**Background**

Utilities and industrial parks feed small districts from a ring of buried 13.2 kV cable. They need a three-phase, oil-filled, pad-mounted distribution transformer that carries its own ring switching, protection and lockable cable cabinet. It stands unfenced beside footpaths. About 300 a year are wanted. It is a middle-priced product: price is compared, but a cheap unit that leaks is not bought.

**Goals**

- Deliver 250 kVA at 480Y/277 V, 60 Hz, from a 13.2 kV delta supply, with taps of ±2 × 2.5%.
- Carry 200 A through the ring, and select both feeders, either one or neither. Feeder faults reach 6 kA.
- Let one person switch with an insulated stick, at 200 N or less.
- Restore supply after an overload from the high-voltage bay, without opening or draining the tank.
- Open the low-voltage door first. Doors open at least 90° and stay open with 100 N of wind at the free edge.

**Constraints**

- At most 1,500 deep, 1,600 wide and 1,950 mm high.
- At most 1,800 kg with oil, and safe if two lifting points carry it all.
- Full-load loss at most 4 kW. Average winding rise at most 65 K, without fans.
- Ambient from −25 to 40 °C.
- Impulse level 95 kV on the high side and 30 kV on the low side.
- The sealed tank takes no lasting set at 50 kPa.
- Shut, it meets IP33. No fastener that opens it can be undone from outside without the crew's five-sided socket and a padlock key.
- It mates with six IEEE 386 200 A deadbreak elbows, four-hole NEMA cable lugs (14.3 mm holes at 44.45 mm), 1/2-13 earth connectors, and a flat concrete pad with cables rising inside the cabinet.

The designer's answer:

## What the site asks of the box

Each low-voltage winding carries 250,000 / 3 / 277 = 301 A. Each high-voltage winding carries 6.3 A, and the line 10.9 A. The ring carries 200 A past them. So the ring conductors are heavy and the transformer's own high-voltage leads are thin.

The other load cases are mechanical: hot oil pressing on flat walls, a two-point lift, and people trying the doors.

## One front for both bays

| Choice | Taken | Alternative, and why it loses |
|---|---|---|
| Cabinet | In front of the tank: 1,343 deep, 1,410 wide | A bay at each end: 590 + 1,000 + 590 = 2,180 wide, over the limit |
| Cooling | 18 hollow fins at the rear | Plain walls: 3,450 W / 3.5 m² = 990 W/m² |
| Ring switch | One rotor with four positions | Two on/off switches: the same four states, but two spring drives and two shafts to seal |
| Overload fuse | Sloping holder through the front wall | Upright through the cover: outside the locked cabinet |

The front plate is both tank wall and cabinet back. The drain passes through it into the low-voltage bay: on the tank's side, its cap would need the socket but no key, and the valve's hexagon behind it only a plain spanner. A steel barrier parts the bays. The six high-voltage bushings stand in a ring round the switch handle, which keeps the cables off it.

## Core, coils and heat

At 36 turns, the low-voltage winding has 277 / 36 = 7.7 V a turn. A stepped core of 18,000 mm², about 97% of it steel, then runs at 7.7 / (4.44 × 60 × 0.0175) = 1.65 T. The high-voltage winding has 1,715 turns, and 43 turns make a 2.5% tap.

Foil of 320 × 0.4 mm carries 301 / 128 = 2.35 A/mm², and 1.8 mm wire about 2.5 A/mm². Total loss is estimated at 3.45 kW.

The fins add 18 × 2 × 0.2 × 0.97 = 7 m² to some 3.5 m² of wall, which brings the heat down to about 330 W/m².

## A flat-walled tank that breathes

The tank is sealed over 442 litres of oil with a gas cushion. I estimate 66 kPa at 85 °C mean oil, so the two relief valves open at 69 kPa and the tank is braced for that.

The fins are the thinnest walls, at 1.75 mm. At their foot the oil's head raises the pressure to about 78 kPa. A flank 200 mm deep would see 0.078 × 200² / (2 × 1.75²) = 510 MPa, far past yield. A welded stay halfway out in each fin halves the span and gives about 127 MPa.

Bars stiffen the side and front walls. Two channels carry the fin wall, and an M12 rod ties the upper one to the front plate.

The cover is held by 28 studs welded to the rim, and a 2 mm hood guards their nuts. The hood slides on from the rear, and its own nuts are inside the locked cabinet.

Four lifting hooks are cut from 25 mm plate. If two carry the 1,800 kg limit, each bears 8.8 kN, and its arm sees 8,800 × 55 / (25 × 45² / 6) = 57 MPa in bending and about 63 MPa in all. That is 360 / 63 = 5.7 against breaking, where the trade asks 5. Plate of 15 mm would see about 105 MPa, which leaves 3.4.

## Switching by stored energy

A hand can't be trusted to close a live contact quickly. The handle therefore winds a torsion spring, and a bolt releases the rotor only near the end of the stroke. The spring gives 7.76 N m/rad × 1.87 rad = 14.5 N m. With the release ramp and seals I expect 18 N m at the handle, or 180 N at its 100 mm eye.

Each phase has its own glass-epoxy deck at a pitch of 76 mm. An open feed contact stands 40 mm from the blade hub. Leads of 95 mm² carry the ring at 200 / 95 = 2.1 A/mm².

## Drawing a fuse from a full tank

The fuse holders slope at 25°. Their contacts lie in oil, while the mouth's lip is at 1,331 mm, above the 1,240 mm cold level and the 1,318 mm expected in an overload. A back-up fuse in series clears internal faults. It sits inside the tank, because after such a fault the unit goes to the workshop anyway.

Before a fuse is drawn, the gas is vented at a pull-ring relief valve in the same bay. It stands at 1,355 mm, above the hot oil. With only the valve in the low-voltage bay, the fuse couldn't be changed from the high-voltage bay alone.

## Doors in the right order

The low-voltage door overlaps a lip on the other door, so it must open first. Its handle throws two rods and a tongue. A captive five-sided bolt blocks the latch, and padlocks secure both bolt and handle. Two catches behind it then free the high-voltage door.

Each door has a stay whose end is pushed sideways into a notch in the sill. At full swing, 100 N at the wider door's edge becomes 100 × 726 / 102 = 710 N in the stay.

## Made at 300 a year

This volume doesn't pay for press tools, so most metal is laser-cut, folded and welded. Bushings are different: 3,000 a year justify moulds.

| Pieces | Material | Process and what it asks |
|---|---|---|
| Tank, ribs, cover | Mild steel S235 | Laser, fold, saw, weld; seams within torch reach |
| Fins | Mild steel S235 | Corrugated strip; one depth and pitch |
| Cabinet, doors, hood | Steel DC01, mostly 2 mm | Laser or punch, fold; one louvre tool |
| Latch cam and rods, handles, bushing clamps | Stainless 304 | Laser, turn, mill |
| Core | Grain-oriented steel | Sheared strips, stacked with lapped mitres |
| Windings | Copper | Wound with paper and oil ducts |
| Bushings | Epoxy on copper | Cast round the conductor; parting square to the axis |
| Switch decks, rails | G10 laminate | Routed flat |
| Switch blades | Copper, silvered | Laser-cut, bevelled |
| Fuse holders | GRP tube, G10 flange | Sawn, turned, bonded |
| Tank and bushing seals | NBR | Die-cut; squeezed onto solid stops |

Gauges, relief valves, fuses, pipe bosses, flexible copper connectors, springy washers and fasteners are bought.

## Order of assembly

1. Weld, leak-test and paint the tank.
2. Wind the coils, stack the core, close the top yoke, then add links and tap changer.
3. Dry this assembly, lower it onto the floor pins and bolt it to the wall lugs.
4. Fit bushings, switch and back-up fuses.
5. Pass the 440 mm brace rod in through a fuse hole, as it can't be lowered level through a mouth 420 mm deep. Then fit the fuse holders.
6. Close the cover, fill, test, and slide on the hood.
7. Bolt on barrier, cabinet and roof, then hang the doors.

## Check against the brief

| Target | Verdict |
|---|---|
| 250 kVA, voltages, taps | Voltages and taps met by turns: 1,715 / 36 = 47.6, taps 2.5%; 250 kVA to be tested with the temperature rise |
| Ring 200 A, 6 kA faults | To be tested; designed for 7.5 kA |
| Four selections | Missed on margin: four positions are provided, but the spring's 14.5 N m is close to a drag of up to 12 N m; latching to be tested with the stiffer spring |
| Stick force 200 N | To be tested with the stiffer spring; 180 N expected with the present one |
| Overload fuse changed without opening or draining the tank | Not shown on a tilted pad: the cover stays on, and the gas is first vented at the high-voltage bay's own pull-ring valve, but the mouth's lip clears the expected hot oil by only 13 mm. A fall of 13 / 536 = 2.4% toward the outer fuse uses that up: the buyer must state the pad's slope, or the mouth must stand higher |
| Low-voltage door first; 90° | Met; 100° swing, held at about 94° |
| Wind on open door | To be tested; 147 MPa in the stay's pin |
| Size | Met: 1,343 × 1,410 × 1,730 mm |
| Mass 1,800 kg | Estimated 1,530 kg, or up to 1,650 kg with every rib counted; to be weighed |
| Two-point lift | Missed: the hook's arm has 5.7 against breaking at 1,800 kg, but the ribs behind it are too weak, its welds have still to be worked out, and the lift is to be tested |
| Loss 4 kW, rise 65 K | To be tested |
| −25 to 40 °C | Missed at −25 °C, where a tilted pad could bare the overload fuse, and a tank vented hot is drawn past its bracing; the rest to be tested |
| Impulse 95 / 30 kV | To be tested |
| 50 kPa without set | To be tested |
| IP33 | To be tested |
| Fasteners need socket and key | To be tested on the cabinet, which also encloses the drain |
| Elbows, cable lugs, pad | Met by dimensions; the neutral's lug must share one of its four holes with the earth strap |
| 1/2-13 earth connectors | Met: each bay has a free tapped pad, as the earth bar's bolts fill the other two |
| No leaks | To be tested: the welds before painting, the seals hot, cold and under pressure |
| Middle price | Not costed |

I accept these weak spots, save where a change is named:

- The hot gas comes within an estimated 3 kPa of the relief setting, so an overload will lift the valves. Lost gas then leaves a vacuum: vented at 85 °C, the tank would come to 101 × 115 / 193 × 248 / 358 = 42 kPa absolute at −25 °C. That is 59 kPa of vacuum, where it is braced for 35, so it needs a valve that lets air in.
- At −25 °C the oil sinks some 32 mm, which leaves the fuse cartridge only about 8 mm under it. A tilted pad could bare it to arc in the gas: the holder must reach deeper, to a depth proved by cold breaking tests, and still keep its impulse distance from the next phase's back-up fuse.
- Contact drag with both feeders closed is estimated at 9 N m, and at 12 N m if friction reaches 0.4. That is close to the spring's 14.5 N m. A rotor stalled under load could burst the tank: a stiffer spring is needed, sized from measured drag, and a longer handle to stay within 200 N. The eye now passes the bushing clamps by only 4 mm, so the handle must step out over their nuts; about 110 mm fits there, or 200 × 0.11 = 22 N m, and the measured drag must show whether that is enough.
- Networks with 12.5 kA faults need another switch.
- Changing a back-up fuse means taking off hood and cover.
- In a two-point lift each hook bears 8.8 kN at 134 mm from the wall, so 8.8 × 0.134 = 1.2 kN m passes through its welds into ribs of 20 × 25 mm. Between rim and top wall rib, 240 mm apart, a rib sees about 1.2 × 113 / 240 = 0.56 kN m. That is 270 MPa on its own section, and the wall's help can't bring it down to 360 / 5 = 72. The ribs must be deeper, and the welds worked out for the same margin of 5.

To the buyer: the model that follows doesn't yet have the deeper fuse holder, the stiffer spring with its longer handle, the valve against vacuum, or welds and ribs proved for the two-point lift. All of them hold up its release, and so does the pad's slope: state it, or the fuse holders' mouths must stand higher.

design.py (build123d, millimetres) builds the pieces and their assembly, and ends with product, the parts list, where each made piece names the folder of its shop programs. Its other words: bodies: what moves as one, the first standing still; joins: how the copies of a body hold; joints: a tree, each at 0 in the pose drawn; stops: copies that meet at the end of a range; loops: pins that close a linkage; couples: gears, screws, belts and cables; followers: pushed along until they touch; springs: their two ends; order: each copy with the way it comes from, and how far; show: about six seconds of the product at work; stands: false if it is held, hung or bolted down; mounted: what a wall, door or bench holds; window: a spring in windows of both bodies; yearly: how many are made in a year; spec: the ratings, loads, sizes and flows of such a product; tools: tool points with their payload; harnesses: wires and cables with their ends, holds and runs, cut to length; fills: oil, gas, sand, potting or vacuum in a vessel, not drawn. Part 1 of 7:

FILE: design.py
"""Three-phase pad-mounted transformer, loop feed: 250 kVA, 13.2 kV delta to 480Y/277 V, 60 Hz, ONAN.

The doors face -x and the fins +x; x = 0 is the oil side of the front plate. The HV bay is at +y, the LV bay at -y.
"""

from math import atan2, cos, degrees, pi, radians, sin, sqrt, tan

from build123d import *


XP, XN, YP, YN, UP, DOWN = (1, 0, 0), (-1, 0, 0), (0, 1, 0), (0, -1, 0), (0, 0, 1), (0, 0, -1)
SIDES = (-1, 1)  # LV side, HV side
ON_BASE = (Align.CENTER, Align.CENTER, Align.MIN)
HANGING = (Align.CENTER, Align.CENTER, Align.MAX)

# Standard parts
ACROSS_FLATS = {5: 8, 6: 10, 8: 13, 9.5: 14.3, 10: 16, 12: 18, 12.7: 19, 16: 24, 30: 46}
HEAD_H = {5: 3.5, 6: 4, 8: 5.3, 10: 6.4, 12: 7.5, 12.7: 8}
NUT_H = {6: 5.2, 8: 6.8, 9.5: 8.3, 10: 8.4, 12: 10.8, 16: 8, 30: 15}  # M16 and M30 are thin nuts
WASHER = {6: (6.4, 12, 1.6), 8: (8.4, 16, 1.6), 10: (10.5, 20, 2), 12: (13, 24, 2.5), 16: (17, 30, 3)}
HEX_KEY = {5: 4, 6: 5, 8: 6}
PENTAGON_R = 11.5  # for the linemen's five-sided socket
CLINCH_D, CLINCH_H, CLINCH_HOLE, CLINCH_SHANK = 11, 4, 8.7, 0.9  # M6
CARRIAGE_HEAD, CARRIAGE_NECK, CARRIAGE_L = (16, 3.5), (6.4, 4), 16  # M6, ISO 8677: across and high
WELD_COLLAR = (13, 4)  # of an M10 drawn-arc stud, ISO 13918: across and high
E_CLIP = {6: (12, 0.7), 9: (18.5, 1.1), 12: (23, 1.3)}  # by groove: outside, thickness
CLEAR = {5: 5.5, 6: 6.6, 8: 9, 10: 11, 12: 13.5, 16: 17}
UNC_3_8, UNC_1_2 = 9.5, 12.7
NPT_1, NPT_1_4, G_1_2 = 33.4, 13.7, 20.96
HALF_COUPLING = {NPT_1: (44, 30), NPT_1_4: (19, 17.5)}  # ASME B16.11 class 3000: outside, length
PIPE_ENDS = {NPT_1: (32.6, 16), NPT_1_4: (13.25, 10)}  # ASME B1.20.1: major diameter at the tip, length engaged when tight
PIPE_TAPER, PIPE_STAND = 16, 6  # 1 in 16 on the diameter; the thread seals, so the hexagon stands off the boss
INCH = 25.4
PITCH = {5: 0.8, 6: 1, 8: 1.25, 10: 1.5, 12: 1.75, 16: 2, UNC_3_8: INCH / 16, UNC_1_2: INCH / 13, NPT_1: INCH / 11.5, G_1_2: INCH / 14, NPT_1_4: INCH / 18}
CONICAL = {6: (6.4, 14, 1.5), 8: (8.4, 18, 2), 10: (10.5, 23, 2.5), 12: (13, 29, 3), 16: (17, 39, 4)}  # DIN 6796 spring washers, drawn pressed flat
TOOTHED = {5: (5.3, 10, 0.6), 6: (6.4, 11, 0.7), 8: (8.4, 15, 0.8), 10: (10.5, 18, 0.9)}  # DIN 6797 A: the teeth cut through the paint, and so earth each panel
WAVE_T, WAVE_DS = 1.5, {8: 16, 16: 23}  # wave washers are drawn as plain rings of their fitted height
LUG_T = 1.2  # a ring lug has its room between two nuts, but not under a screw's head or a single nut
PRESS = 0.03  # a dowel's hole is reamed under by this
CORNER_R = 5  # of flat pieces

# Tank
TANK_D, TANK_W, WALL_T, WALL_R = 475, 1000, 5, 6
RELIEF_KPA = 69  # the tank is braced for this pressure, and for 35 kPa of vacuum
FLOOR_Z, FLOOR_T, FLOOR_LEDGE, FOOT_FLANGE = 85, 5, 10, 48
RUNNER_W, RUNNER_T = 45, 5
WINDOW_STRAP, WINDOW_W, WINDOW_R = 60, 880, 30
PLATE_T, PLATE_W, PLATE_FLANGE = 5, 1210, 50
FRAME_T, WALL_RIB_D, WALL_RIB_ZS, WALL_RIB_L = 20, 25, (395, 685, 1125), TANK_D - WALL_T - WALL_R
FRONT_RIB_D, FRONT_RIB_L = 50, TANK_W - 2 * (WALL_T + WALL_RIB_D)
REAR_CHANNEL_D, REAR_CHANNEL_ZS, REAR_CHANNEL_VENT = 28, ((100, 205), (1195, 1375)), 8
REAR_CHANNEL_X = TANK_D - WALL_T - REAR_CHANNEL_D
GUSSET_L, GUSSET_H, GUSSET_TIP, GUSSET_T = 35, 110, 15, 20
BRACE_Z, BRACE_L, BRACE_GRIP, BRACE_LIP, BRACE_WINDOW = 1225, REAR_CHANNEL_X - 2, 14.5, 15, 40
RIM_Z, RIM_T, RIM_OUT, RIM_LEDGE = 1385, 10, 60, 50
GASKET_FREE, GASKET_T, GASKET_W, GASKET_EYE, COVER_T = 8, 6, 12, 30, 8  # the gasket is squeezed a quarter, onto its stops
COVER_STUD_OUT, COVER_STUDS_X, COVER_STUDS_Y, GASKET_STOP_OUT = 30, 5, 11, 25
GASKET_R, GASKET_HOLE, COVER_HOLE, COVER_SETBACK, COVER_EYE_X, COVER_EYE_OUT, COVER_STUD_L = 14, 14, 12, 2, 60, 10, 25
COVER_Z = RIM_Z + RIM_T + GASKET_T
HOOD_Z, HOOD_OUT, HOOD_LIP, HOOD_UPSTAND = 1425, 78, 56, 155
HOOD_BOLTS = [(y, 1560) for y in (-400, 0, 400)]
HOOD_ANGLE_W, HOOD_ANGLE_Z = 28, RIM_Z - 1
HOOD_PAD_X, HOOD_PAD_Y, HOOD_PAD_D = TANK_D - 40, 300, 40
FINS, FIN_PITCH, FIN_DEPTH = 18, 50, 200
FIN_GAP, FIN_T, FIN_STAY_L = 6, 1.75, 820
FIN_PANEL_Z, FIN_PANEL_H, FIN_RIM, FIN_END, FIN_ROD_D = 200, 1000, 15, 58, 8
FIN_W = FIN_GAP + 2 * FIN_T
FIN_SPAN = (FINS - 1) * FIN_PITCH + FIN_W
FIN_PANEL_W, FIN_ROD_L = FIN_SPAN + 2 * FIN_END, round(FIN_SPAN) + 5
HOOK_XS, HOOK_Z, HOOK_T = (88, 292), 1258, 25
HOOK_RIB_L = RIM_Z - WALL_RIB_ZS[-1] - FRAME_T
HOOK = [(0, 0, 0), (38, 0, 10), (122, 76, 15), (122, 126, 11), (146, 126, 11), (146, 94, 10), (180, 94, 12),
        (180, 156, 12), (88, 156, 8), (88, 104, 10), (64, 84, 14), (44, 100, 8), (0, 100, 0)]  # out, up, corner radius
DRAIN_SPOT = (-160, 162)  # on the front plate, in the locked LV bay
DRAIN_CAP_DS, DRAIN_CAP_ZS, DRAIN_HEX_H = (38, 28), (35, 40, 48), 8  # heights count from under the body's hexagon
DRAIN_L, DRAIN_D, DRAIN_LAND_D, DRAIN_LAND, DRAIN_PITCH, DRAIN_TURNS = 27, 30, 32, DRAIN_HEX_H + 6, 1.5, 3
DRAIN_INLET, DRAIN_BACK, DRAIN_BORE, DRAIN_SEAT, DRAIN_CHAMBER, DRAIN_THREAD, DRAIN_THREAD_L = 20, -18, 12, -9, 17, 20, 14
DRAIN_OUTLET, DRAIN_PORT, DRAIN_PORT_AT, DRAIN_KEY, DRAIN_KEY_H, DRAIN_SPIGOT, DRAIN_TIP = 8, 6, -3.5, 14, 6, 12, 44
DRAIN_NOSE, DRAIN_PIN_L, DRAIN_PIN_AT = DRAIN_L - 11.5, 16, DRAIN_BACK - DRAIN_TURNS * DRAIN_PITCH - 2
DRAIN_CORD, STEM_SEAL, CAP_SEAL, DRAIN_CAP_TAP_L = 2, (14, 3.5), (28.8, DRAIN_HEX_H + 3), 22  # grooves as diameter and height
BOSS_H, PIPE_GRIP, PIPE_HEX, PLUG_H = 12, 16, 36, 12
FITTING_AT = BOSS_H + PIPE_STAND

# Cabinet
SHEET_T, CORNER_GAP = 2, 0.5
CAB_D, CAB_W = 590, 1320
ROOF_Z, ROOF_LIP, ROOF_OUT, ROOF_FRONT = 1730, 42, 45, 78
CAB_H = ROOF_Z - SHEET_T
JAMB_W, JAMB_D, SIDE_FLANGE = 40, 50, 34
OPENING_W, REAR_POST_W = CAB_W - 2 * JAMB_W, (CAB_W - PLATE_W) / 2
SIDE_BOLT_X, SIDE_BOLT_ZS = -35, [CAB_H / 2 + 350 * k for k in range(-2, 3)]
ANCHOR_X, FLANGE_HOLE_IN, SILL_HOLE_IN, SILL_HOLE_Y = 175, 20, 24, 560
ROOF_BOLT_YS, ROOF_BOLT_DOWN, ROOF_ANGLE_L, ROOF_ANGLE_W, ROOF_ANGLE_H = (-500, 0, 500), 17, 1100, 30, 27
LOUVRE_XS, LOUVRES, LOUVRE_Z, LOUVRE_PITCH = (-150, 150), 13, 1170, 29
LOUVRE_SPOTS = [(x, LOUVRE_Z + k * LOUVRE_PITCH) for x in LOUVRE_XS for k in range(LOUVRES)]
LOUVRE_L, LOUVRE_W, LOUVRE_H, LOUVRE_R = 80, 24, 10, 8
MESH_W, MESH_H, MESH_T = 110, 410, 0.6
DOOR_Z0, DOOR_Z1, DOOR_D, DOOR_GAP, DOOR_SWING = 190, 1610, 20, 4, 100
SPLIT_Y = -110  # where the doors meet and the barrier stands
SKIN_X = -CAB_D + SHEET_T  # inner face of the doors
DOOR_W = {s: OPENING_W / 2 - s * SPLIT_Y - 1.5 * DOOR_GAP for s in SIDES}
DOOR_Y = {s: SPLIT_Y + s * (DOOR_GAP + DOOR_W[s]) / 2 for s in SIDES}
DOOR_MID_Z = (DOOR_Z0 + DOOR_Z1) / 2
DOOR_LAP, DOOR_RIB_L, DOOR_RIB_W, DOOR_RIB_CROWN, DOOR_RIB_H, TRACK_D = 20, 1280, 80, 44, 16, 85
TRACK_Z0, TRACK_Z1 = DOOR_Z0 + DOOR_LAP, DOOR_Z1 - DOOR_LAP
KNUCKLE_D, KNUCKLE_L, KNUCKLE_FLAG, KNUCKLE_CURL, PIN_D = 16, 30, 26, 295, 8
HINGE_X, HINGE_Y, HINGE_ZS = -CAB_D - KNUCKLE_D / 2, (OPENING_W - DOOR_GAP) / 2, (350, 900, 1450)
LIP_X, LIP_W, POST_X, POST_W = -568, 32, -564.5, 30  # HV door's lip and the barrier's front flange
RIB_D, RIB_T, RIB_Z0, RIB_Z1, RIB_HOLE, RIB_BOLT_ZS = 40, 10, 100, 1700, 26, range(150, 1651, 375)
BRACE = (SPLIT_Y - RIB_T / 2, BRACE_Z)
CLEAT_X, CLEAT_HOLE, CLEAT_W, CLEAT_H, CLEAT_FOOT, BARRIER_GAP = -535, 25, 40, 40, 30, 5

# Door stays and latch
LINK_T, HEAVY_LINK_T, LINK_PLAY, SLIDER_PLAY, SHOULDER_D, SHEET_LUG_NOSE, SHEET_LUG_FOOT = 3, 5, 0.3, 0.6, 14, 12, 30
CLEVIS_GRIP = LINK_T + HEAVY_LINK_T + LINK_PLAY  # a stay on its lug
STAY_L, STAY_Z, STAY_PIN_X, STAY_PIN_Y, STAY_SLOT_X, STAY_NOTCH = 280, TRACK_Z0 + 9, -550, HINGE_Y - 170, -530, 10
LOCK_Y, LOCK_Z, LOCK_PLATE_T, LOCK_SCREW_ZS, PADLOCK_Z = -185, 960, 15, (-35, -70), -92
SPINDLE_D, SPINDLE_SQUARE, SPINDLE_TAP_L, HANDLE_H, HANDLE_W, HANDLE_R, HANDLE_LIFT = 16, 12, 12, 20, 18, 3, 2
PADLOCK_HOLE, PADLOCK_OUT, PADLOCK_LUG_W, PADLOCK_LUG_T, LOCK_TAP_L, LOCK_PLATE_W, HANDLE_HUB_D = 9, 11, 26, 6, 9, 44, 32
CAM_X, CAM_THROW, CAM_TONGUE, CAM_STOP_R, CAM_STOP_D = -562, 28, 65, 22, 10
ROD_X, ROD_W, ROD_T, ROD_BITE, ROD_SLOT, ROD_OVERHANG = CAM_X + HEAVY_LINK_T, 22, 8, 18, (11, 34), 40
ROD_GUIDE_ZS, CAM_PIN_GRIP = (TRACK_Z0 + ROD_OVERHANG, TRACK_Z1 - ROD_OVERHANG), HEAVY_LINK_T + ROD_T + LINK_PLAY
TONGUE_W, CAM_ARM_W, RAMP_W, RAMP_ANGLE = 24, 22, 30, -50
RAMP, ROD_RAMP = (8, 2.5), (15, 6)  # run and rise; the rods meet their keepers first, and take up the seals' whole squeeze
CAM_STOP_L, CAM_STOP_ANGLE = 45, 240
CAM_STOP_X = ROD_X - 0.5 - CAM_STOP_L
DOOR_BOLT_UP, DOOR_BOLT_TURNS, DOOR_BOLT_BITE, DOOR_BOLT_THREAD_L = 50, 4, 4.5, LOCK_PLATE_T + 2
DOOR_BOLT_HEAD, GUARD_BORE, GUARD_D, GUARD_H = 10, 34, 40, 24
GUARD_HOLE_AT = DOOR_BOLT_HEAD + PADLOCK_HOLE / 2 + 0.5
DOOR_BOLT_CLIP_X = SKIN_X + DOOR_BOLT_TURNS * PITCH[12]
BOND_X, BOND_Y, BOND_ZS, BOND_LUG_L, SHELL_BOND_X = -490, 550, (620, 520), 42, -120
TIE_MOUNT_W, TIE_MOUNT_H, TIE_MOUNT_DROP, BOND_D = 28, 5, 80, 5.4
CATCH_Y, CATCH_ZS, CATCH_W, CATCH_NOSE, CATCH_ARM, CATCH_TAB, CATCH_EAR = -154, (450, 1350), 20, 24, 36, 16, 26
SEAL_W, SEAL_H, SEAL_WALL, SEAL_IN, JAMB_STOP_W = 12, 24, 1.5, 10, 25  # the seal's middle lies SEAL_IN inside the door's edge

# Fittings on the front plate, as (y, z)
HV_Y, WELL_SPOTS = 220, ((155, 1080), (220, 940), (85, 790))  # a ring round the switch, in which each cable hangs clear of handle and elbows
WELLS = [(HV_Y + s * out, z) for s in (1, -1) for out, z in WELL_SPOTS]  # H1A to H3A, H1B to H3B
WELL_HOLE, WELL_CIRCLE = 65, 111  # the one-piece HV bushings take the tank hole and studs of an IEEE 386 bushing well
WELL_FLANGE, WELL_RECESS, WELL_NOSE = 94, 86, 70
BAIL_EAR_R, BAIL_EAR_W, BAIL_EAR_H, BAIL_HOLE = 74, 20, 44, 7
HV_TAIL, HV_THREAD_L, HV_TIP = -80, 18, 110
SOCKET_AT, SOCKET_D, SOCKET_MOUTH, SOCKET_L = HV_TIP - 8, 7.92, 9.5, 36  # for the elbow's pin
SOCKET_OUTSIDE, SOCKET_SLEEVE_L, SOCKET_RELIEF = 12, 18, 8.5
CONE_TIP, CONE_FOOT, CONE_L, CONE_COLLAR, CONE_COLLAR_L = 31, 32.5, 48, 48.5, 14  # outer cone A
LV_BUSHINGS = [(-195 - 80 * k, 840 + 160 * (k % 2)) for k in range(4)]  # X0 to X3
LV_HOLE, LV_CIRCLE, LV_FLANGE, LV_RECESS, LV_NOSE, LV_STEM_D = 47.5, 86, 70, 63, 48, 16  # pad-mount bushing 5/8
SPADE_AT, SPADE_L, SPADE_W, SPADE_T, NEMA_HOLE, NEMA_PITCH, NEMA_EDGE = 68, 140, 90, 10, 14.3, 44.45, 16  # NEMA four-hole pad
SPADE_BOSS, SPADE_BOSS_L, SPADE_TAP_L, SPADE_ROOT, SPADE_SLOT = 30, 58, 26, 38, SPADE_T + 0.1
SEAT_T, SEAL_FREE, SEAL_T, SEAL_FILL = 5, 5, 4, 0.84  # the flat seals are squeezed a fifth when their flanges come up solid
FLANGE_T, CLAMP_PLATE_T, CLAMP_RIM, CLAMP_EAR_W, NIB, STOP_RING_W = 14, 6, 10, 32, (10, 10, 5), 7
SEAL_GIVE, BUSHING_STUD_L = (SEAL_FREE - SEAL_T) / 2, 38
SEAT_X = -PLATE_T - SEAT_T
NEUTRAL_HOLE = (SEAT_X - SPADE_AT - SPADE_L + NEMA_EDGE + NEMA_PITCH, LV_BUSHINGS[0][0] + SPADE_T / 2, LV_BUSHINGS[0][1] - NEMA_PITCH / 2)
SWITCH, TAP = (HV_Y, 960), (-38, 780)
BAYONET_YS, BAYONET_X, BAYONET_Z, BAYONET_SLOPE = [HV_Y + 130 * k for k in (1, 0, -1)], -12, 1270, 25
OIL_Z, GAS_Z = 1240, 1355  # 65 K warmer than at filling, the oil stands at 1286 and the gas at 66 kPa; swollen by 8% in an overload, at 1318
FILL, LEVEL_GAUGE, THERMOMETER, PRESSURE_GAUGE = (-190, GAS_Z), (-260, OIL_Z), (-410, 1180), (-420, GAS_Z)
RELIEFS = ((-320, GAS_Z), (-30, GAS_Z))  # one in each bay: LV, HV
BULB_D, BULB_L, POCKET_D, POCKET_BORE, POCKET_HEAD, POCKET_TAP_L = 10, 80, 16, 10.5, 24, PIPE_GRIP + 3
FLOAT_GEAR_L, FLOAT_ARM_L, FLOAT_D, FLOAT_L = 60, 60, 26, 55
EARTH_Z, EARTH_PAD_Y, EARTH_PAD_H, EARTH_TAP_L, EARTH_BAR_T, EARTH_BAR_W, EARTH_BAR_L = 300, 400, 45, 24, 5, 40, 1060
EARTH_PAD_D, EARTH_BAR_ROOM, FREE_PAD_Z = 30, 3, 220  # a free pad in each bay takes an earth connector
STRAP_BOLT_Y = -215
EARTH_BOLT_YS = (-500, STRAP_BOLT_Y, 100, 200, 300, 500)
PARKING = [(HV_Y + 280 * k, z) for z, columns in ((WELL_SPOTS[0][1], SIDES), (630, (-1, 0, 1))) for k in columns]  # three for either feeder, off the cables' lines
STAND_W, STAND_H, STAND_SLOT, STAND_SLOT_L = 70, 20, 18, 50
NAMEPLATE, NAMEPLATE_SIZE, DRIP_Z, DRIP_TRAY = (-330, 560), (180, 130), 1170, (220, 380, 22)

# Core and coils: 7.7 V a turn give 1.66 T in 18,000 mm2
KVA, HZ, HV_VOLTS, LV_VOLTS = 250, 60, 13200, 277  # volts across one winding
LV_TURNS, HV_TURNS, TAP_TURNS, LV_FOIL, HV_WIRE_D, LAMINATION_T = 36, 1715, 43, (320, 0.4), 1.8, 0.27
CORE_X, LIMB_PITCH, WINDOW_H = 265, 270, 380
PACKETS = ((120, 120), (90, 160))  # width and stack of the core's steps
BOOK_T, CORE_LAP = 10, 10
LIMB_W, STACK = PACKETS[0][0], PACKETS[-1][1]
PHASE_YS = (LIMB_PITCH, 0, -LIMB_PITCH)
FOOT_L, FOOT_W, FOOT_T, FOOT_PAD_T, PAD_T = 346, 60, 20, 5, 3
FOOT_PIN_X, FOOT_PIN_D, FOOT_HOLE, FOOT_SINK = 150, 20, 25, 35
FOOT_PIN_L, FOOT_PIN_LEAD, FOOT_PAD_W = 35, 13, 70
CORE_Z = FLOOR_Z + FOOT_T + FOOT_PAD_T
CORE_MID_Z = CORE_Z + LIMB_W + WINDOW_H / 2
YOKE_ZS = [CORE_MID_Z + s * (WINDOW_H + LIMB_W) / 2 for s in SIDES]
COIL_H, BLOCK_L, BLOCK_W, BLOCK_H = 350, 130, 62, 40
COIL_Z0, COIL_Z1 = CORE_MID_Z - COIL_H / 2, CORE_MID_Z + COIL_H / 2
COIL_FLAT_X, COIL_FLAT_Y = 126, 86  # straight sides between the corner radii
WINDING_H = LV_FOIL[0]  # both windings are alike in height, so that a short circuit doesn't push them apart along the limb
COLLAR_H = (COIL_H - WINDING_H) / 2
BAND_W, BAND_T, BAND_PITCH = 50, 1, 180
DUCT, STICK_W, STICK_X, STICK_Y, PACKING_W = 4, 10, 48, 38, 80
YOKE_PAD_L, YOKE_PAD_Y, YOKE_BARRIER_L = 290, 170, 220
FORMER_R, LV_R, BARRIER_R, HV_R = (20, 22), (26, 46), (50, 52), (56, 86)  # corner radius inside and outside
DUCT_RS, CORNER_STICKS = (FORMER_R[1], LV_R[1], BARRIER_R[1]), (2, 4, 4)  # corner radius under each duct, and its sticks in one corner
CORNER_STICK_W, CORNER_STICK_BEVEL = 6, 1.5
CLAMP_H, CLAMP_W, CLAMP_T, CLAMP_L = 100, 50, 6, 930
CLAMP_X = STACK / 2 + PAD_T
CLAMP_ZS = [CORE_MID_Z + s * (COIL_H / 2 + BLOCK_H + CLAMP_H / 2) for s in SIDES]
CLAMP_TOP = CLAMP_ZS[1] + CLAMP_H / 2
YOKE_ROD_Y, TIE_X, TIE_Y, STRAP_T, WALL_LUG_T, CORE_LUG_X = 345, 113, 440, 10, 12, 62
YOKE_ROD_L, TIE_ROD_L, STRAP_W, STRAP_END, SHIM_W = 220, 580, 50, 20, 30
STRAP_HOLE, STRAP_SHIMS, STRAP_SHIM_T, CORE_BOND_X, CORE_BOND_Y = 18, 2, 2, 90, 400
WALL_LUG_W, WALL_LUG_NOSE, CORE_LUG_W, CORE_LUG_H, CORE_LUG_HOLE = 100, 22, 52, 54, 22
BAR_W, BAR_T, BAR_Y, SHIELD_W = 30, 4, 17, 40
LINK_X, NEUTRAL_X = 70, 106
FLEX_W, FLEX_T, FLEX_SPAN, FLEX_PAD, FLEX_JOG = 40, 3, 85, 30, (NEUTRAL_X - LINK_X) / 2
FLEX_X = LINK_X + BAR_T + FLEX_JOG  # its front face on the stem
LV_STEM_ENDS = ((SEAT_X - FLEX_X + 16, SEAT_X - FLEX_X - 20), (57, SPADE_AT + 22))  # shoulder and tip of each thread
LINK_TOPS = [(y, z - FLEX_SPAN) for y, z in LV_BUSHINGS]
FINISH_RUN, FINISH_HOLE, START_RUN, START_HOLE = 8, 38, 20, 64  # heights over the coil
BLOCK_NOTCH = (2 * BAR_Y + BAR_W + 8, START_RUN + 8)
LINK_RUN_ZS = [COIL_Z1 + FINISH_HOLE + 41 * k for k in (2, 1, 0)]
LEAD_CLEAT_Y, LEAD_CLEAT_L, LEAD_CLEAT_W, LEAD_CLEAT_T, LEAD_CLEAT_BOLTS = -120, 128, 30, 10, 104
LEAD_CLEAT_Z = (LINK_RUN_ZS[0] + LINK_RUN_ZS[1]) / 2

# Tap changer and back-up fuses on the rear clamp
UPRIGHT_Y, UPRIGHT_W, UPRIGHT_T, UPRIGHT_BOLT_DZ = 385, 50, 20, 20
RAIL_X, RAIL_T = CORE_X + CLAMP_X, 10
RAIL_L, TAP_RAIL_W, SLIDER_L, SLIDER_BACK = 2 * UPRIGHT_Y + UPRIGHT_W, 94, 600, 18
MODULE, PINION_TEETH, TAP_STEP, TAPS = 2, 24, 60, 5
PINION_R = MODULE * PINION_TEETH / 2
TAP_PITCH = PINION_R * radians(TAP_STEP)
TAP_STUD_Z, TAP_STUD_L, TAP_HEAD_T, TAP_GUIDE_Y, TAP_GUIDE_D = 830, 25, 5, LIMB_PITCH / 2, 16
TAP_LUG_X, DELTA_LUG_X = RAIL_X + RAIL_T + WASHER[6][2] + NUT_H[6], RAIL_X - WASHER[8][2] - NUT_H[8]  # these lugs lie between two nuts
TAP_STUD_YS = [y + TAP_PITCH * (k - TAPS / 2) for y in PHASE_YS for k in range(TAPS + 1)]
SLIDER_X, SLIDER_T, BRIDGE_L, BRIDGE_W, BRIDGE_T, BRIDGE_SPRING_L = RAIL_X - 26, 20, 40, 14, 5, 12
BRIDGE_SPRING = {"wire": 1, "outer": 10, "active_coils": 4, "free_length": 18, "fitted_length": BRIDGE_SPRING_L}  # 21 N
BRIDGE_LEAD, BRIDGE_POCKET, SPRING_SEAT_D, TAP_RAIL_HOLES = 1, BRIDGE_T + 1, 10.5, (6.2, 8.1)  # holes for studs and guides
PINION_X, PINION_HUB, PINION_HUB_D, BACKLASH, TAP_ROD_D, CROSS_PIN_D = SLIDER_X - 17, 18, 32, 0.15, 20, 4
TAP_END_PLAY, ROD_COLLAR_D, ROD_COLLAR_L = 0.2, 26, 5
PINION_W, ROD_COLLAR_X = RAIL_X - TAP_END_PLAY - PINION_X - PINION_HUB, RAIL_X + RAIL_T + TAP_END_PLAY
RACK_GAPS, RACK_LINE = 21, TAP[1] + PINION_R - TAP_STUD_Z
BACKUP_X, BACKUP_Z, BACKUP_D, BACKUP_L, BACKUP_CAP, BRACKET_T, BRACKET_HOLE = 400, 900, 54, 240, 25, 3, 25
FUSE_RAIL_W, FUSE_RAIL_ZS = 40, (BACKUP_Z + BRACKET_HOLE, BACKUP_Z + BACKUP_L - BRACKET_HOLE)
LEAD_RAIL_X, PHASE_LEAD_Y = 432, 100  # the leads rise midway between clamp and tank wall
LEAD_RAIL_ZS, LEAD_RAIL_BOLT_Y = (CLAMP_TOP, CLAMP_TOP - CLAMP_H + CLAMP_T), LIMB_PITCH / 2  # on both flanges of the clamp
LEAD_RAIL_L, LEAD_RAIL_W, TIE_SLOT, TIE_SLOT_IN = 780, 72, (16, 6), 9
LEAD_POST_Y, LEAD_POST_D, LEAD_POST_L, LEAD_POST_TAP_L = -70, 20, 70, 20
CROSS_RAIL_ZS = (FUSE_RAIL_ZS[0], BACKUP_Z + BACKUP_L / 2, FUSE_RAIL_ZS[1])  # the middle one carries the lead that closes the delta
RAIL_BOLT_ZS = (TAP[1], TAP_STUD_Z, *CROSS_RAIL_ZS)

# Glands and load-break switch, by x behind the front plate
GLAND_D, GLAND_PITCH, GLAND_FLATS, GLAND_FLANGE, GLAND_RECESS, GLAND_IN, GLAND_OUT = 30, 1.5, 25, 60, 52, 15, -30
GLAND_MOUTH, GLAND_FLAT_END = (0.8, 2), 2
SHAFT_D, SHAFT_FLATS, SHAFT_TAP_L, PILOT_D, PILOT_X, PILOT_L, SHAFT_SEAL_XS = 16, 11, 14, 12, 56.5, 20, (-12, 2)
PILOT_HOLE_L, TANG_T, TANG_SOCKET, TANG_SOCKET_L, TANG_FLOAT = PILOT_L + 2, 8, (8.4, 13, 2.5), 15, 4  # the socket as width, length and corner radius
TAP_ROD_X = PILOT_X + PILOT_L + TANG_FLOAT - TANG_SOCKET_L
PINION_PIN_AT = PINION_X + PINION_HUB / 2 - TAP_ROD_X
LEVER_X, LEVER_T, DIAL_D, DIAL_T, TAP_DIAL_T, DIAL_HOLE_R, TAP_LOCK_L = GLAND_OUT - 1, 10, 110, 3, 8, 42, 35
LEVER_W, LEVER_EYE_D, LEVER_EYE_HOLE, POINTER_W, TICK_R, TICK = 32, 42, 26, 18, DIAL_D / 2 - 4.5, (0.3, 6, 0.3)
SWITCH_EYE_AT, TAP_EYE_AT, TAP_ANGLES = 100, 46, [TAP_STEP * (k - TAPS // 2) for k in range(TAPS)]
DETENT_R, DETENT_HOLE, PLUNGER_D, PLUNGER_L, PLUNGER_GAP, BALL_D = 38, 3.3, 10, 23, 1.2, 6
DETENTS = [polar(DETENT_R, a) for a in TAP_ANGLES]
BALL_X = -PLATE_T - TAP_DIAL_T - sqrt(BALL_D ** 2 - DETENT_HOLE ** 2) / 2
SWITCH_PLATE_T, BEARING_PLATE_T, DECK_T, DECK_W, DECK_PITCH, POST_R, SPACER_L = 8, 4, 8, 216, 76, 94, 47  # 39 of oil between the phases hold 95 kV
SWITCH_PLATE_X, SWITCH_STUD_L, SWITCH_STUD_ANGLES = GLAND_IN - SWITCH_PLATE_T, 30, range(45, 360, 90)
LOOP_D, LOOP_OUT, LOOP_ZS = 13.2, WELL_SPOTS[0][0], (WELL_SPOTS[0][1] - 60, WELL_SPOTS[1][1])  # the leads of H1 and H2 run along the decks' edges
DECK_L = 2 * LOOP_OUT - round(LOOP_D + 1)
FRAME_SPACER_BORE, FRAME_SPACER_D, FRAME_SPACER_L = 11, 16, 52
STUD_SPACER_D, STUD_SPACER_RECESS = 22, (WELD_COLLAR[0] + 2, WELD_COLLAR[1] + 0.5)
BEARING_PLATE_X = GLAND_IN + FRAME_SPACER_L
DECK_XS = [BEARING_PLATE_X + BEARING_PLATE_T + SPACER_L + k * DECK_PITCH for k in range(3)]
CONTACT_T, CONTACT_W, CONTACT_BOLT_RS, FEED_ANGLES, COMMON_ANGLE = 4, 28, (92, 114), (-45, -135), 135
CONTACT_ANGLES = (*FEED_ANGLES, COMMON_ANGLE)
CONTACT_BOLT_DS, CONTACT_BEVEL, SPACER_BORE, SPACER_D = (8, 10), (4, 1.6), 10.5, 20
BLADE_T, BLADE_W, BLADE_HUB_R, BLADE_R, BLADE_SLIT, BLADE_SPRING_T, BLADE_WIPE = 3, 20, 24, 76, (32, 2), 2, 0.5
BLADE_BEVEL_FROM = 58
VANE_R, VANE_W, VANE_T, VANE_RELIEF_D, VANE_RELIEF_AT = 70, 14, 20, 6, 8
BUSH_L, ROTOR_SQUARE, ROTOR_R, ROTOR_HOLE, ROTOR_TAP_L, SLEEVE_BORE, SLEEVE_D = 13.5, 20, 0.5, 20.2, 25, 28, 35
DECK_HOLE_R, FEED_TIP, CONTACT_END = BLADE_R + 4, BLADE_R - 12, CONTACT_BOLT_RS[1] + 10  # an open contact stands 40 from the hub
FORK_T, FORK_LEAVES, FORK_PRONG_W, FORK_ROOT, FORK_TIP, FORK_SET = 0.8, 2, 7, 56, 3, 0.4
CONTACT_PACKING_T = (CONTACT_T - FORK_LEAVES * FORK_T) / 2
CONTACT_TOPS = dict(zip(CONTACT_ANGLES, (CONTACT_T, CONTACT_T, CONTACT_T - CONTACT_PACKING_T)))
BLADE_HEEL = (FEED_TIP - BLADE_W / 2 + CONTACT_BEVEL[0]) * sin(radians(FEED_ANGLES[0]))  # a blade rests here on the feed contacts, and on the far rim of its spacer
BLADE_TILT = degrees(atan2(BLADE_WIPE, SLEEVE_D / 2 - BLADE_HEEL))
BLADE_SINK = round((-BLADE_HEEL - SLEEVE_D / 2) * tan(radians(BLADE_TILT)), 2)  # under the near rim of its spring
BLADE_XS = [x + DECK_T + dx for x in DECK_XS for dx in (-BLADE_T, CONTACT_T)]
SLEEVE_L, PHASE_SLEEVE_L = 21, BLADE_XS[2] - BLADE_XS[1] - BLADE_T - 2 * BLADE_SPRING_T
TAIL_SPACER_L, LONG_SPACER_L, SWITCH_ROD_L, DECK_BARRIER_W = 10, 42, 310, DECK_W + 20
SHORT_SPACER_L = DECK_PITCH - DECK_T - LONG_SPACER_L - PAD_T
TAIL_X = DECK_XS[-1] + DECK_T + TAIL_SPACER_L
ROTOR_END_X = BLADE_XS[-1] + BLADE_T + BLADE_SPRING_T + BUSH_L
DRIVER_X, DRIVER_T, DRIVER_R, DRIVER_PIN_L, CARRIER_PIN_L, SLOT_PLAY, WIND_UP = 50, 6, 80, 40, 50, 0.3, 92
TORSION_X, TORSION_D, TORSION_WIRE, TORSION_TURNS, TORSION_PITCH = 21.5, 52, 5, 4.75, 5.1
TORSION_LEG, LEG_ANGLE, TORSION_PRELOAD = 58, 45, 15
ARBOR_X, ARBOR_BORE, ARBOR_SINK, ARBOR_FLANGE_T = GLAND_IN + 0.5, SHAFT_D + 0.2, 4, 3
ARBOR_D, ARBOR_FLANGE_D = 42, 68  # wound right up, the spring is 44.3 inside
PIN_OFF_LEG = (TORSION_D + TORSION_WIRE + PIN_D) / 2
CARRIER_PIN_R = PIN_OFF_LEG / cos(radians(LEG_ANGLE))
INDEX_R, INDEX_T, INDEX_HUB_R, INDEX_FORK_W, INDEX_SLOT, INDEX_SEAT = 68, 10, 24, 40, 10.4, 26
INDEX_SPRING = {"wire": 1.2, "outer": 9.6, "active_coils": 8, "free_length": 28, "fitted_length": 20}  # 36 to 58 N shoot the bolt home in 2 ms
INDEX_HEEL, INDEX_TIP, INDEX_LIFT = INDEX_SEAT + INDEX_SPRING["fitted_length"], INDEX_R + 4.5, 5
TRIP_R, TRIP_PIN_D, TRIP_RAMP = 68, 6, 32  # the ramp takes the last degrees of the wind-up
INDEX_RING_BORE, INDEX_RING_D, NOTCH_W = 2 * INDEX_R + 1, 164, 22  # a notch is wide enough for the bolt to drop in at full speed

# Bayonet fuse, along its sloping axis from the wall
TUBE_D, TUBE_BORE, TUBE_MOUTH, TUBE_OUT, TUBE_IN = 40, 23, 26, 170, -305  # the mouth's lip is at 1331, over the hottest oil
NECK_D, NECK_PITCH, NECK_L, BAYONET_FLANGE_D, VENT_AT, VENT_D = 80, 2, 11, 110, -55, 6
NECK_FLAT, NECK_FLAT_END, NECK_TIP, BAYONET_RECESS, BAYONET_FLANGE_T = 36, 2, -PLATE_T - NECK_L, 102, 12
FLANGE_BORE, NUT_D, NUT_NOTCHES, NUT_NOTCH_D = TUBE_D + 0.1, 100, 6, 10
CAP_D, CAP_BORE, CAP_HOLE, CAP_SLOT, CAP_PUSH, EYE_WIRE, EYE_R, EYE_LEG = 48, TUBE_D + 0.4, 12, 4.4, 0.8, 6, 18, 24
CARTRIDGE_D, CARTRIDGE_L, CARTRIDGE_TOP, CLIP_T, CLIP_W = 22, 110, -185, 0.8, 16
CARTRIDGE_CAP, CLIP_REACH, CLIP_SLOT, CLIP_WAIST = 20, 8, CLIP_W + 0.4, CARTRIDGE_D - 4
CLIP_SET, CLIP_TAB_AT, CLIP_TAB_HOLE, CLIP_SEAT_L = 3, 12, 36, 28  # the legs are bent CLIP_SET degrees further than they sit
CLIP_AT = (CARTRIDGE_TOP - CARTRIDGE_CAP / 2, CARTRIDGE_TOP - CARTRIDGE_L + CARTRIDGE_CAP / 2)
CLIP_SEAT, CAP_T, CAP_SKIRT, CAP_PIN_AT, HOLDER_SEAL_AT = 19, 6, 24, TUBE_OUT - 12, TUBE_OUT - 35
CAP_SPRING = (23, 38, 3)  # bore, outside, fitted height
CAP_AT = TUBE_OUT + CAP_SPRING[2]
CAP_SLOT_AT, CAP_POCKET_AT = CAP_PIN_AT - CAP_AT + CAP_PUSH, CAP_PIN_AT - CAP_AT + 0.2
HOLDER_TOP, HOLDER_ROD_D, PLUG_AT, PLUG_TAP_L, LATCH_PIN_D, LATCH_PIN_IN = CAP_AT + CAP_T + 0.2, 16, TUBE_OUT - 70, 19, 4, 6
HOLDER_ROD_ENDS = ((CARTRIDGE_TOP, CARTRIDGE_TOP - 16), (PLUG_AT, PLUG_AT + 16))  # shoulder and tip of each M12


# ---------------------------------------------------------------- sketches and places

def outline(corners, plane=Plane.XY):
    """A polygon of (u, v) or (u, v, corner radius)."""
    points = [c[:2] for c in corners]
    if sum(a[0] * b[1] - a[1] * b[0] for a, b in zip(points, points[1:] + points[:1])) < 0:
        points.reverse()
    with BuildSketch(plane) as sketch:
        Polygon(*points, align=None)
        for corner in corners:
            if len(corner) > 2 and corner[2]:
                fillet(sketch.vertices().sort_by_distance((*corner[:2], 0))[0], corner[2])
    return sketch.sketch


def half_section(points):
    """The outline of a round piece, as (radius, z) or (radius, z, corner radius)."""
    return outline(points, Plane.XZ)


def folded(path, t, plane=Plane.XY, r=None):
    """The section of a sheet along its middle line, bent square at each point; the inside radius is r, or one thickness."""
    r = r or t
    points = [Vector(p) for p in path]
    lefts = [Vector(a.Y - b.Y, b.X - a.X).normalized() for a, b in zip(points, points[1:])]
    faces = {1: [], -1: []}
    for point, before, after in zip(points, lefts[:1] + lefts, lefts + lefts[-1:]):
        turn = before.cross(after).Z
        for side, corners in faces.items():
            corner = point + (before + after) * (side * t / 2 / (1 + before.dot(after)))
            corners.append((corner.X, corner.Y, 0 if abs(turn) < 0.01 else r if turn * side > 0 else r + t))
    return outline(faces[1] + faces[-1][::-1], plane)


def polar(r, angle):
    return r * cos(radians(angle)), r * sin(radians(angle))


def aim(point, way=UP, turn=0):
    """A piece's place with its z along way; where way is level, its y points up."""
    across = XP if way in (UP, DOWN) else Vector(UP).cross(Vector(way))
    return Plane(point, x_dir=across, z_dir=way).location * Rot(Z=turn)


def on_plate(spot, out=0, turn=0):
    """On the cabinet side of the front plate, z toward the doors."""
    return aim((-PLATE_T - out, *spot), XN, turn)


def on_seat(spot, out=0):
    return on_plate(spot, SEAT_T + out)


def in_tank(spot, x, turn=0):
    """At depth x behind a spot of the front plate, z toward the fins."""
    return aim((x, *spot), XP, turn)


def beside(spot, r, angle):
    return tuple(a + b for a, b in zip(spot, polar(r, angle)))


def stay_reach(swing):
    """How far from the cabinet's middle a stay's slider stands when its door is open by swing."""
    pin = Vector(STAY_PIN_X - HINGE_X, HINGE_Y - STAY_PIN_Y).rotate(Axis.Z, swing)
    return HINGE_Y - pin.Y - sqrt(STAY_L ** 2 - (STAY_SLOT_X - HINGE_X - pin.X) ** 2)


BAYONET_WAY = (-cos(radians(BAYONET_SLOPE)), 0, sin(radians(BAYONET_SLOPE)))
STUD_ANGLES = (90, 210, 330)
GLANDS, BAYONET_SPOTS = (SWITCH, TAP), [(y, BAYONET_Z) for y in BAYONET_YS]
BUSHING_STUDS = [beside(spot, circle / 2, a) for spots, circle in ((WELLS, WELL_CIRCLE), (LV_BUSHINGS, LV_CIRCLE)) for spot in spots for a in STUD_ANGLES]
COVER_XS = [COVER_STUD_OUT + TANK_D * k / (COVER_STUDS_X - 1) for k in range(COVER_STUDS_X)]
COVER_YS = [(TANK_W + 2 * COVER_STUD_OUT) * (k / (COVER_STUDS_Y - 1) - 0.5) for k in range(COVER_STUDS_Y)]
COVER_STUDS = [(x, y) for x in COVER_XS for y in COVER_YS if x in (COVER_XS[0], COVER_XS[-1]) or y in (COVER_YS[0], COVER_YS[-1])]
COVER_EYES = [(COVER_XS[2] + s * COVER_EYE_X, s * (COVER_YS[-1] + COVER_EYE_OUT)) for s in SIDES]  # M6 for eye bolts, outside the sealing band
BOSSES = {NPT_1: [FILL, LEVEL_GAUGE, THERMOMETER, DRAIN_SPOT], NPT_1_4: [*RELIEFS, PRESSURE_GAUGE]}


def boss_hole(thread):
    return HALF_COUPLING[thread][0] + 0.2


# ---------------------------------------------------------------- standard parts

def hexagon(across_flats, z=0):
    with BuildSketch(Plane.XY.offset(z)) as sketch:
        RegularPolygon(across_flats / 2, 6, major_radius=False)
    return sketch.sketch


def make_bolt(d, length):
    with BuildPart() as bolt:
        extrude(hexagon(ACROSS_FLATS[d]), HEAD_H[d])
        Cylinder(d / 2, length, align=HANGING)
    return bolt.part


def make_nut(d):
    with BuildPart() as nut:
        extrude(hexagon(ACROSS_FLATS[d]), NUT_H[d])
        Hole(d / 2)
    return nut.part


def make_clinch_nut():
    with BuildPart() as nut:
        Cylinder(CLINCH_D / 2, CLINCH_H, align=ON_BASE)
        Cylinder(CLINCH_HOLE / 2, CLINCH_SHANK, align=HANGING)
        Hole(3)
    return nut.part


def make_cap_screw(d, length):
    with BuildPart() as screw:
        Cylinder(0.75 * d + 0.5, d, align=ON_BASE)
        Cylinder(d / 2, length, align=HANGING)
        extrude(hexagon(HEX_KEY[d], d / 2), d, mode=Mode.SUBTRACT)
    return screw.part


def make_hood_bolt():
    """A carriage bolt: its smooth head gives a tool no hold, and its square neck can't turn in hood and front plate."""
    (d, h), (square, neck), rim = CARRIAGE_HEAD, CARRIAGE_NECK, 0.5
    with BuildPart() as bolt:
        with BuildSketch(Plane.XZ):
            with BuildLine():
                Polyline((0, h), (0, -CARRIAGE_L), (3, -CARRIAGE_L), (3, 0), (d / 2, 0), (d / 2, rim))
                TangentArc((0, h), (d / 2, rim), tangent=(1, 0))
            make_face()
        revolve()
        Box(square, square, neck, align=HANGING)
    return bolt.part


def make_ring(bore, outside, height):
    with BuildPart() as ring:
        Cylinder(outside / 2, height, align=ON_BASE)
        Hole(bore / 2)
    return ring.part


def make_washer(d):
    return make_ring(*WASHER[d])


def make_conical_washer(d):
    return make_ring(*CONICAL[d])


def make_large_washer():
    return make_ring(WASHER[6][0], 18, WASHER[6][2])


def make_toothed_washer(d):
    bore, outside, t = TOOTHED[d]
    with BuildPart() as washer:
        with BuildSketch():
            Circle(outside / 2)
            Circle(bore / 2, mode=Mode.SUBTRACT)
            with PolarLocations(outside / 2, 8):
                Rectangle(2, 1.5, mode=Mode.SUBTRACT)
        extrude(amount=t)
    return washer.part


def make_wave_washer(d):
    return make_ring(WASHER[d][0], WAVE_DS[d], WAVE_T)


def flat_seal(neck, recess):
    """It lies against the wall of its recess, and has room to spread toward the neck."""
    outside = recess - 0.5
    return make_ring(round(2 * sqrt(outside ** 2 - SEAL_FILL * (recess ** 2 - neck ** 2) * SEAL_T / SEAL_FREE)) / 2, outside, SEAL_FREE)


def make_stud(d, length):
    with BuildPart() as stud:
        Cylinder(d / 2, length, align=ON_BASE)
    return stud.part


def make_weld_stud(length):
    """M10, with the collar that the arc leaves at its foot."""
    with BuildPart() as stud:
        Cylinder(5, length, align=ON_BASE)
        Cylinder(WELD_COLLAR[0] / 2, WELD_COLLAR[1], align=ON_BASE)
    return stud.part


def make_spring_pin(length):
    with BuildPart() as pin:
        with BuildSketch():
            Circle(CROSS_PIN_D / 2)
            Circle(CROSS_PIN_D / 2 - 0.8, mode=Mode.SUBTRACT)
            Rectangle(CROSS_PIN_D, 0.3, align=(Align.MIN, Align.CENTER), mode=Mode.SUBTRACT)
        extrude(amount=length)
    return pin.part


def make_dowel_pin(length):
    """Set in epoxy, in a drilled hole."""
    with BuildPart() as pin:
        Cylinder(CROSS_PIN_D / 2 - 0.01, length, align=ON_BASE)
        chamfer(pin.edges().filter_by(GeomType.CIRCLE), 0.5)
    return pin.part


def coil_spring(sizes):
    return make_ring(sizes["outer"] - 2 * sizes["wire"], sizes["outer"], sizes["fitted_length"])


def make_bushing_stud():
    with BuildPart() as stud:
        Cylinder(UNC_3_8 / 2, BUSHING_STUD_L, align=ON_BASE)
        Cone(7.5, UNC_3_8 / 2, 3, align=ON_BASE)  # weld collar
    return stud.part


def make_half_coupling(thread):
    """Welded through a wall whose outer face is z = 0."""
    (outside, length), (tip, grip) = HALF_COUPLING[thread], PIPE_ENDS[thread]
    mouth = tip + grip / PIPE_TAPER
    with BuildPart() as coupling:
        with Locations((0, 0, BOSS_H)):
            Cylinder(outside / 2, length, align=HANGING)
        chamfer(coupling.edges().filter_by(GeomType.CIRCLE), 0.5)
        with Locations((0, 0, BOSS_H)):
            Cone((mouth - length / PIPE_TAPER) / 2, mouth / 2, length, align=HANGING, mode=Mode.SUBTRACT)
    return coupling.part


def make_threaded_rod(d, length):
    with BuildPart() as rod:
        Cylinder(d / 2, length, align=HANGING)
    return rod.part


def make_e_clip(groove):
    outside, t = E_CLIP[groove]
    with BuildPart() as clip:
        with BuildSketch():
            Circle(outside / 2)
            Circle(groove / 2, mode=Mode.SUBTRACT)
            Rectangle(outside, 0.85 * groove, align=(Align.MIN, Align.CENTER), mode=Mode.SUBTRACT)
        extrude(amount=t)
    return clip.part


def make_o_ring(bore, cord):
    with BuildPart() as ring:
        Torus((bore + cord) / 2, cord / 2)
    return ring.part


def clip_groove(d, groove, z):
    """The stretch of a pin's outline that takes an E-clip whose near face lies at z."""
    end = z + E_CLIP[groove][1] + 0.05
    return [(d / 2, z), (groove / 2, z), (groove / 2, end), (d / 2, end)]


def reamed_hole(d, depth):
    """A blind hole up from z = 0, with the drill's point."""
    with BuildPart() as hole:
        revolve(half_section([(0, 0), (d / 2, 0), (d / 2, depth), (0, depth + d / 2 / tan(radians(59)))]))
    return hole.part


def thread_tip(d, tip, way, pitch=None):
    """The chamfer that starts a male thread, whose tip points along way."""
    depth = round(0.7 * (pitch or PITCH[d]), 1)
    return [(d / 2, tip - way * depth), (d / 2 - depth, tip)]


def threaded_end(d, shoulder, tip, pitch=None):
    """A male thread's outline, from the relief at its shoulder to its tip."""
    pitch, way = pitch or PITCH[d], 1 if tip > shoulder else -1
    start = thread_tip(d, tip, way, pitch)
    root, relief = start[-1][0], shoulder + way * round(2 * pitch)
    return [(root, shoulder), (root, relief), (d / 2, relief + way * (d / 2 - root)), *start]


def taper_end(d):
    """A male NPT thread's outline, from under its hexagon at z = 0 to its tip."""
    small, grip = PIPE_ENDS[d]
    tip = -PIPE_STAND - grip
    return [(d / 2, 0), (d / 2, tip + (d - small) * PIPE_TAPER), *thread_tip(small, tip, -1, PITCH[d])]


def seal_groove(d, groove, z, cord):
    """The stretch of an outline, upward, that takes an O-ring at z."""
    half = round(0.68 * cord, 1)
    return [(d / 2, z - half), (groove / 2, z - half), (groove / 2, z + half), (d / 2, z + half)]


def clipped_end(z, grip):
    """A running pin's outline from its shoulder at z, through grip, to the tip behind its E-clip."""
    d, tip = PIN_D - 0.1, z + grip + 3
    return [(d / 2, z), *clip_groove(d, 6, z + grip), (d / 2, tip - 0.5), (d / 2 - 0.5, tip), (0, tip)]


# ---------------------------------------------------------------- tank

def board(length, width, t):
    with BuildPart() as piece:
        Box(length, width, t, align=ON_BASE)
    return piece.part


def gland_hole(play=0.15):
    """Round with two flats, which keep the gland from turning."""
    with BuildSketch() as sketch:
        Circle(GLAND_D / 2 + play)
        Rectangle(2 * GLAND_D, GLAND_FLATS + 2 * play, mode=Mode.INTERSECT)
    return sketch.sketch

def bayonet_hole(play=0.25):
    """Its flat keeps the fuse pointing down into the oil."""
    with BuildSketch() as sketch:
        Circle(NECK_D / 2 + play)
        with Locations((0, NECK_FLAT + play)):
            Rectangle(NECK_D, NECK_D, align=(Align.CENTER, Align.MIN), mode=Mode.SUBTRACT)
    return sketch.sketch


def make_front_plate():
    """The tank's front wall and the cabinet's back."""
    x, y = -PLATE_T / 2, (PLATE_W - PLATE_T) / 2
    holes = [(WELLS, WELL_HOLE), (LV_BUSHINGS, LV_HOLE)]
    holes += [([(at, CAB_H - ROOF_BOLT_DOWN) for at in ROOF_BOLT_YS], CLEAR[6]), *[(spots, boss_hole(thread)) for thread, spots in BOSSES.items()]]
    keyed = ((GLANDS, gland_hole()), (BAYONET_SPOTS, bayonet_hole()), (HOOD_BOLTS, Rectangle(CLEAR[6], CLEAR[6])))
    with BuildPart() as plate:
        extrude(folded([(-PLATE_FLANGE, -y), (x, -y), (x, y), (-PLATE_FLANGE, y)], PLATE_T), CAB_H)
        with BuildSketch(Plane.YZ):
            for spots, d in holes:
                with Locations(*spots):
                    Circle(d / 2)
            for spots, hole in keyed:
                with Locations(*spots):
                    add(hole)
        extrude(amount=-PLATE_T, mode=Mode.SUBTRACT)
        with Locations(*[aim((SIDE_BOLT_X, 0, z), YP) for z in SIDE_BOLT_ZS]):
            Hole(CLEAR[8] / 2)
    return plate.part


def make_plate_rib():
    """Stiffens the front plate against the oil's pressure, and carries the barrier on M8."""
    with BuildPart() as rib:
        with Locations((0, 0, RIB_Z0)):
            Box(RIB_D, RIB_T, RIB_Z1 - RIB_Z0, align=(Align.MAX, Align.MAX, Align.MIN))
        with Locations(*[aim((-RIB_HOLE, 0, z), YP) for z in RIB_BOLT_ZS]):
            Hole(4)
    return rib.part


def make_tank_floor():
    """Floor and plinth in one: a pan whose rear skirt ends in a foot."""
    t, rear, side = FLOOR_T, TANK_D + FLOOR_LEDGE, TANK_W / 2 + FLOOR_LEDGE
    top, skirt = FLOOR_Z - t / 2, side - t / 2
    with BuildPart() as floor:
        extrude(folded([(0, top), (rear - t / 2, top), (rear - t / 2, t / 2), (rear + FOOT_FLANGE, t / 2)], t, Plane.XZ), side - 2 * t, both=True)
        extrude(folded([(-skirt, 0), (-skirt, top), (skirt, top), (skirt, 0)], t, Plane.YZ), rear - 2 * t)
        # Ears close the corners for the weld.
        extrude(folded([(rear - t / 2, FLOOR_Z - 2 * t), (rear - t / 2, t / 2), (rear + FOOT_FLANGE, t / 2)], t, Plane.XZ), side - t - CORNER_GAP, both=True)
        with Locations(*[(rear - t, s * skirt, 0) for s in SIDES]):
            Box(2 * t, t, FLOOR_Z - 2 * t, align=ON_BASE)
    return floor.part


def channel(h, w, t):
    """A channel's section in the XZ plane, its back on the z axis."""
    return outline([(0, -h / 2), (w, -h / 2), (w, t - h / 2), (t, t - h / 2), (t, h / 2 - t), (w, h / 2 - t), (w, h / 2), (0, h / 2)], Plane.XZ)


def make_base_channel():
    """Two carry the core's feet down to the pad, and one the middle of the floor."""
    with BuildPart() as runner:
        extrude(channel(FLOOR_Z - FLOOR_T, RUNNER_W, RUNNER_T), (TANK_D - FLOOR_T) / 2, both=True)
    return runner.part
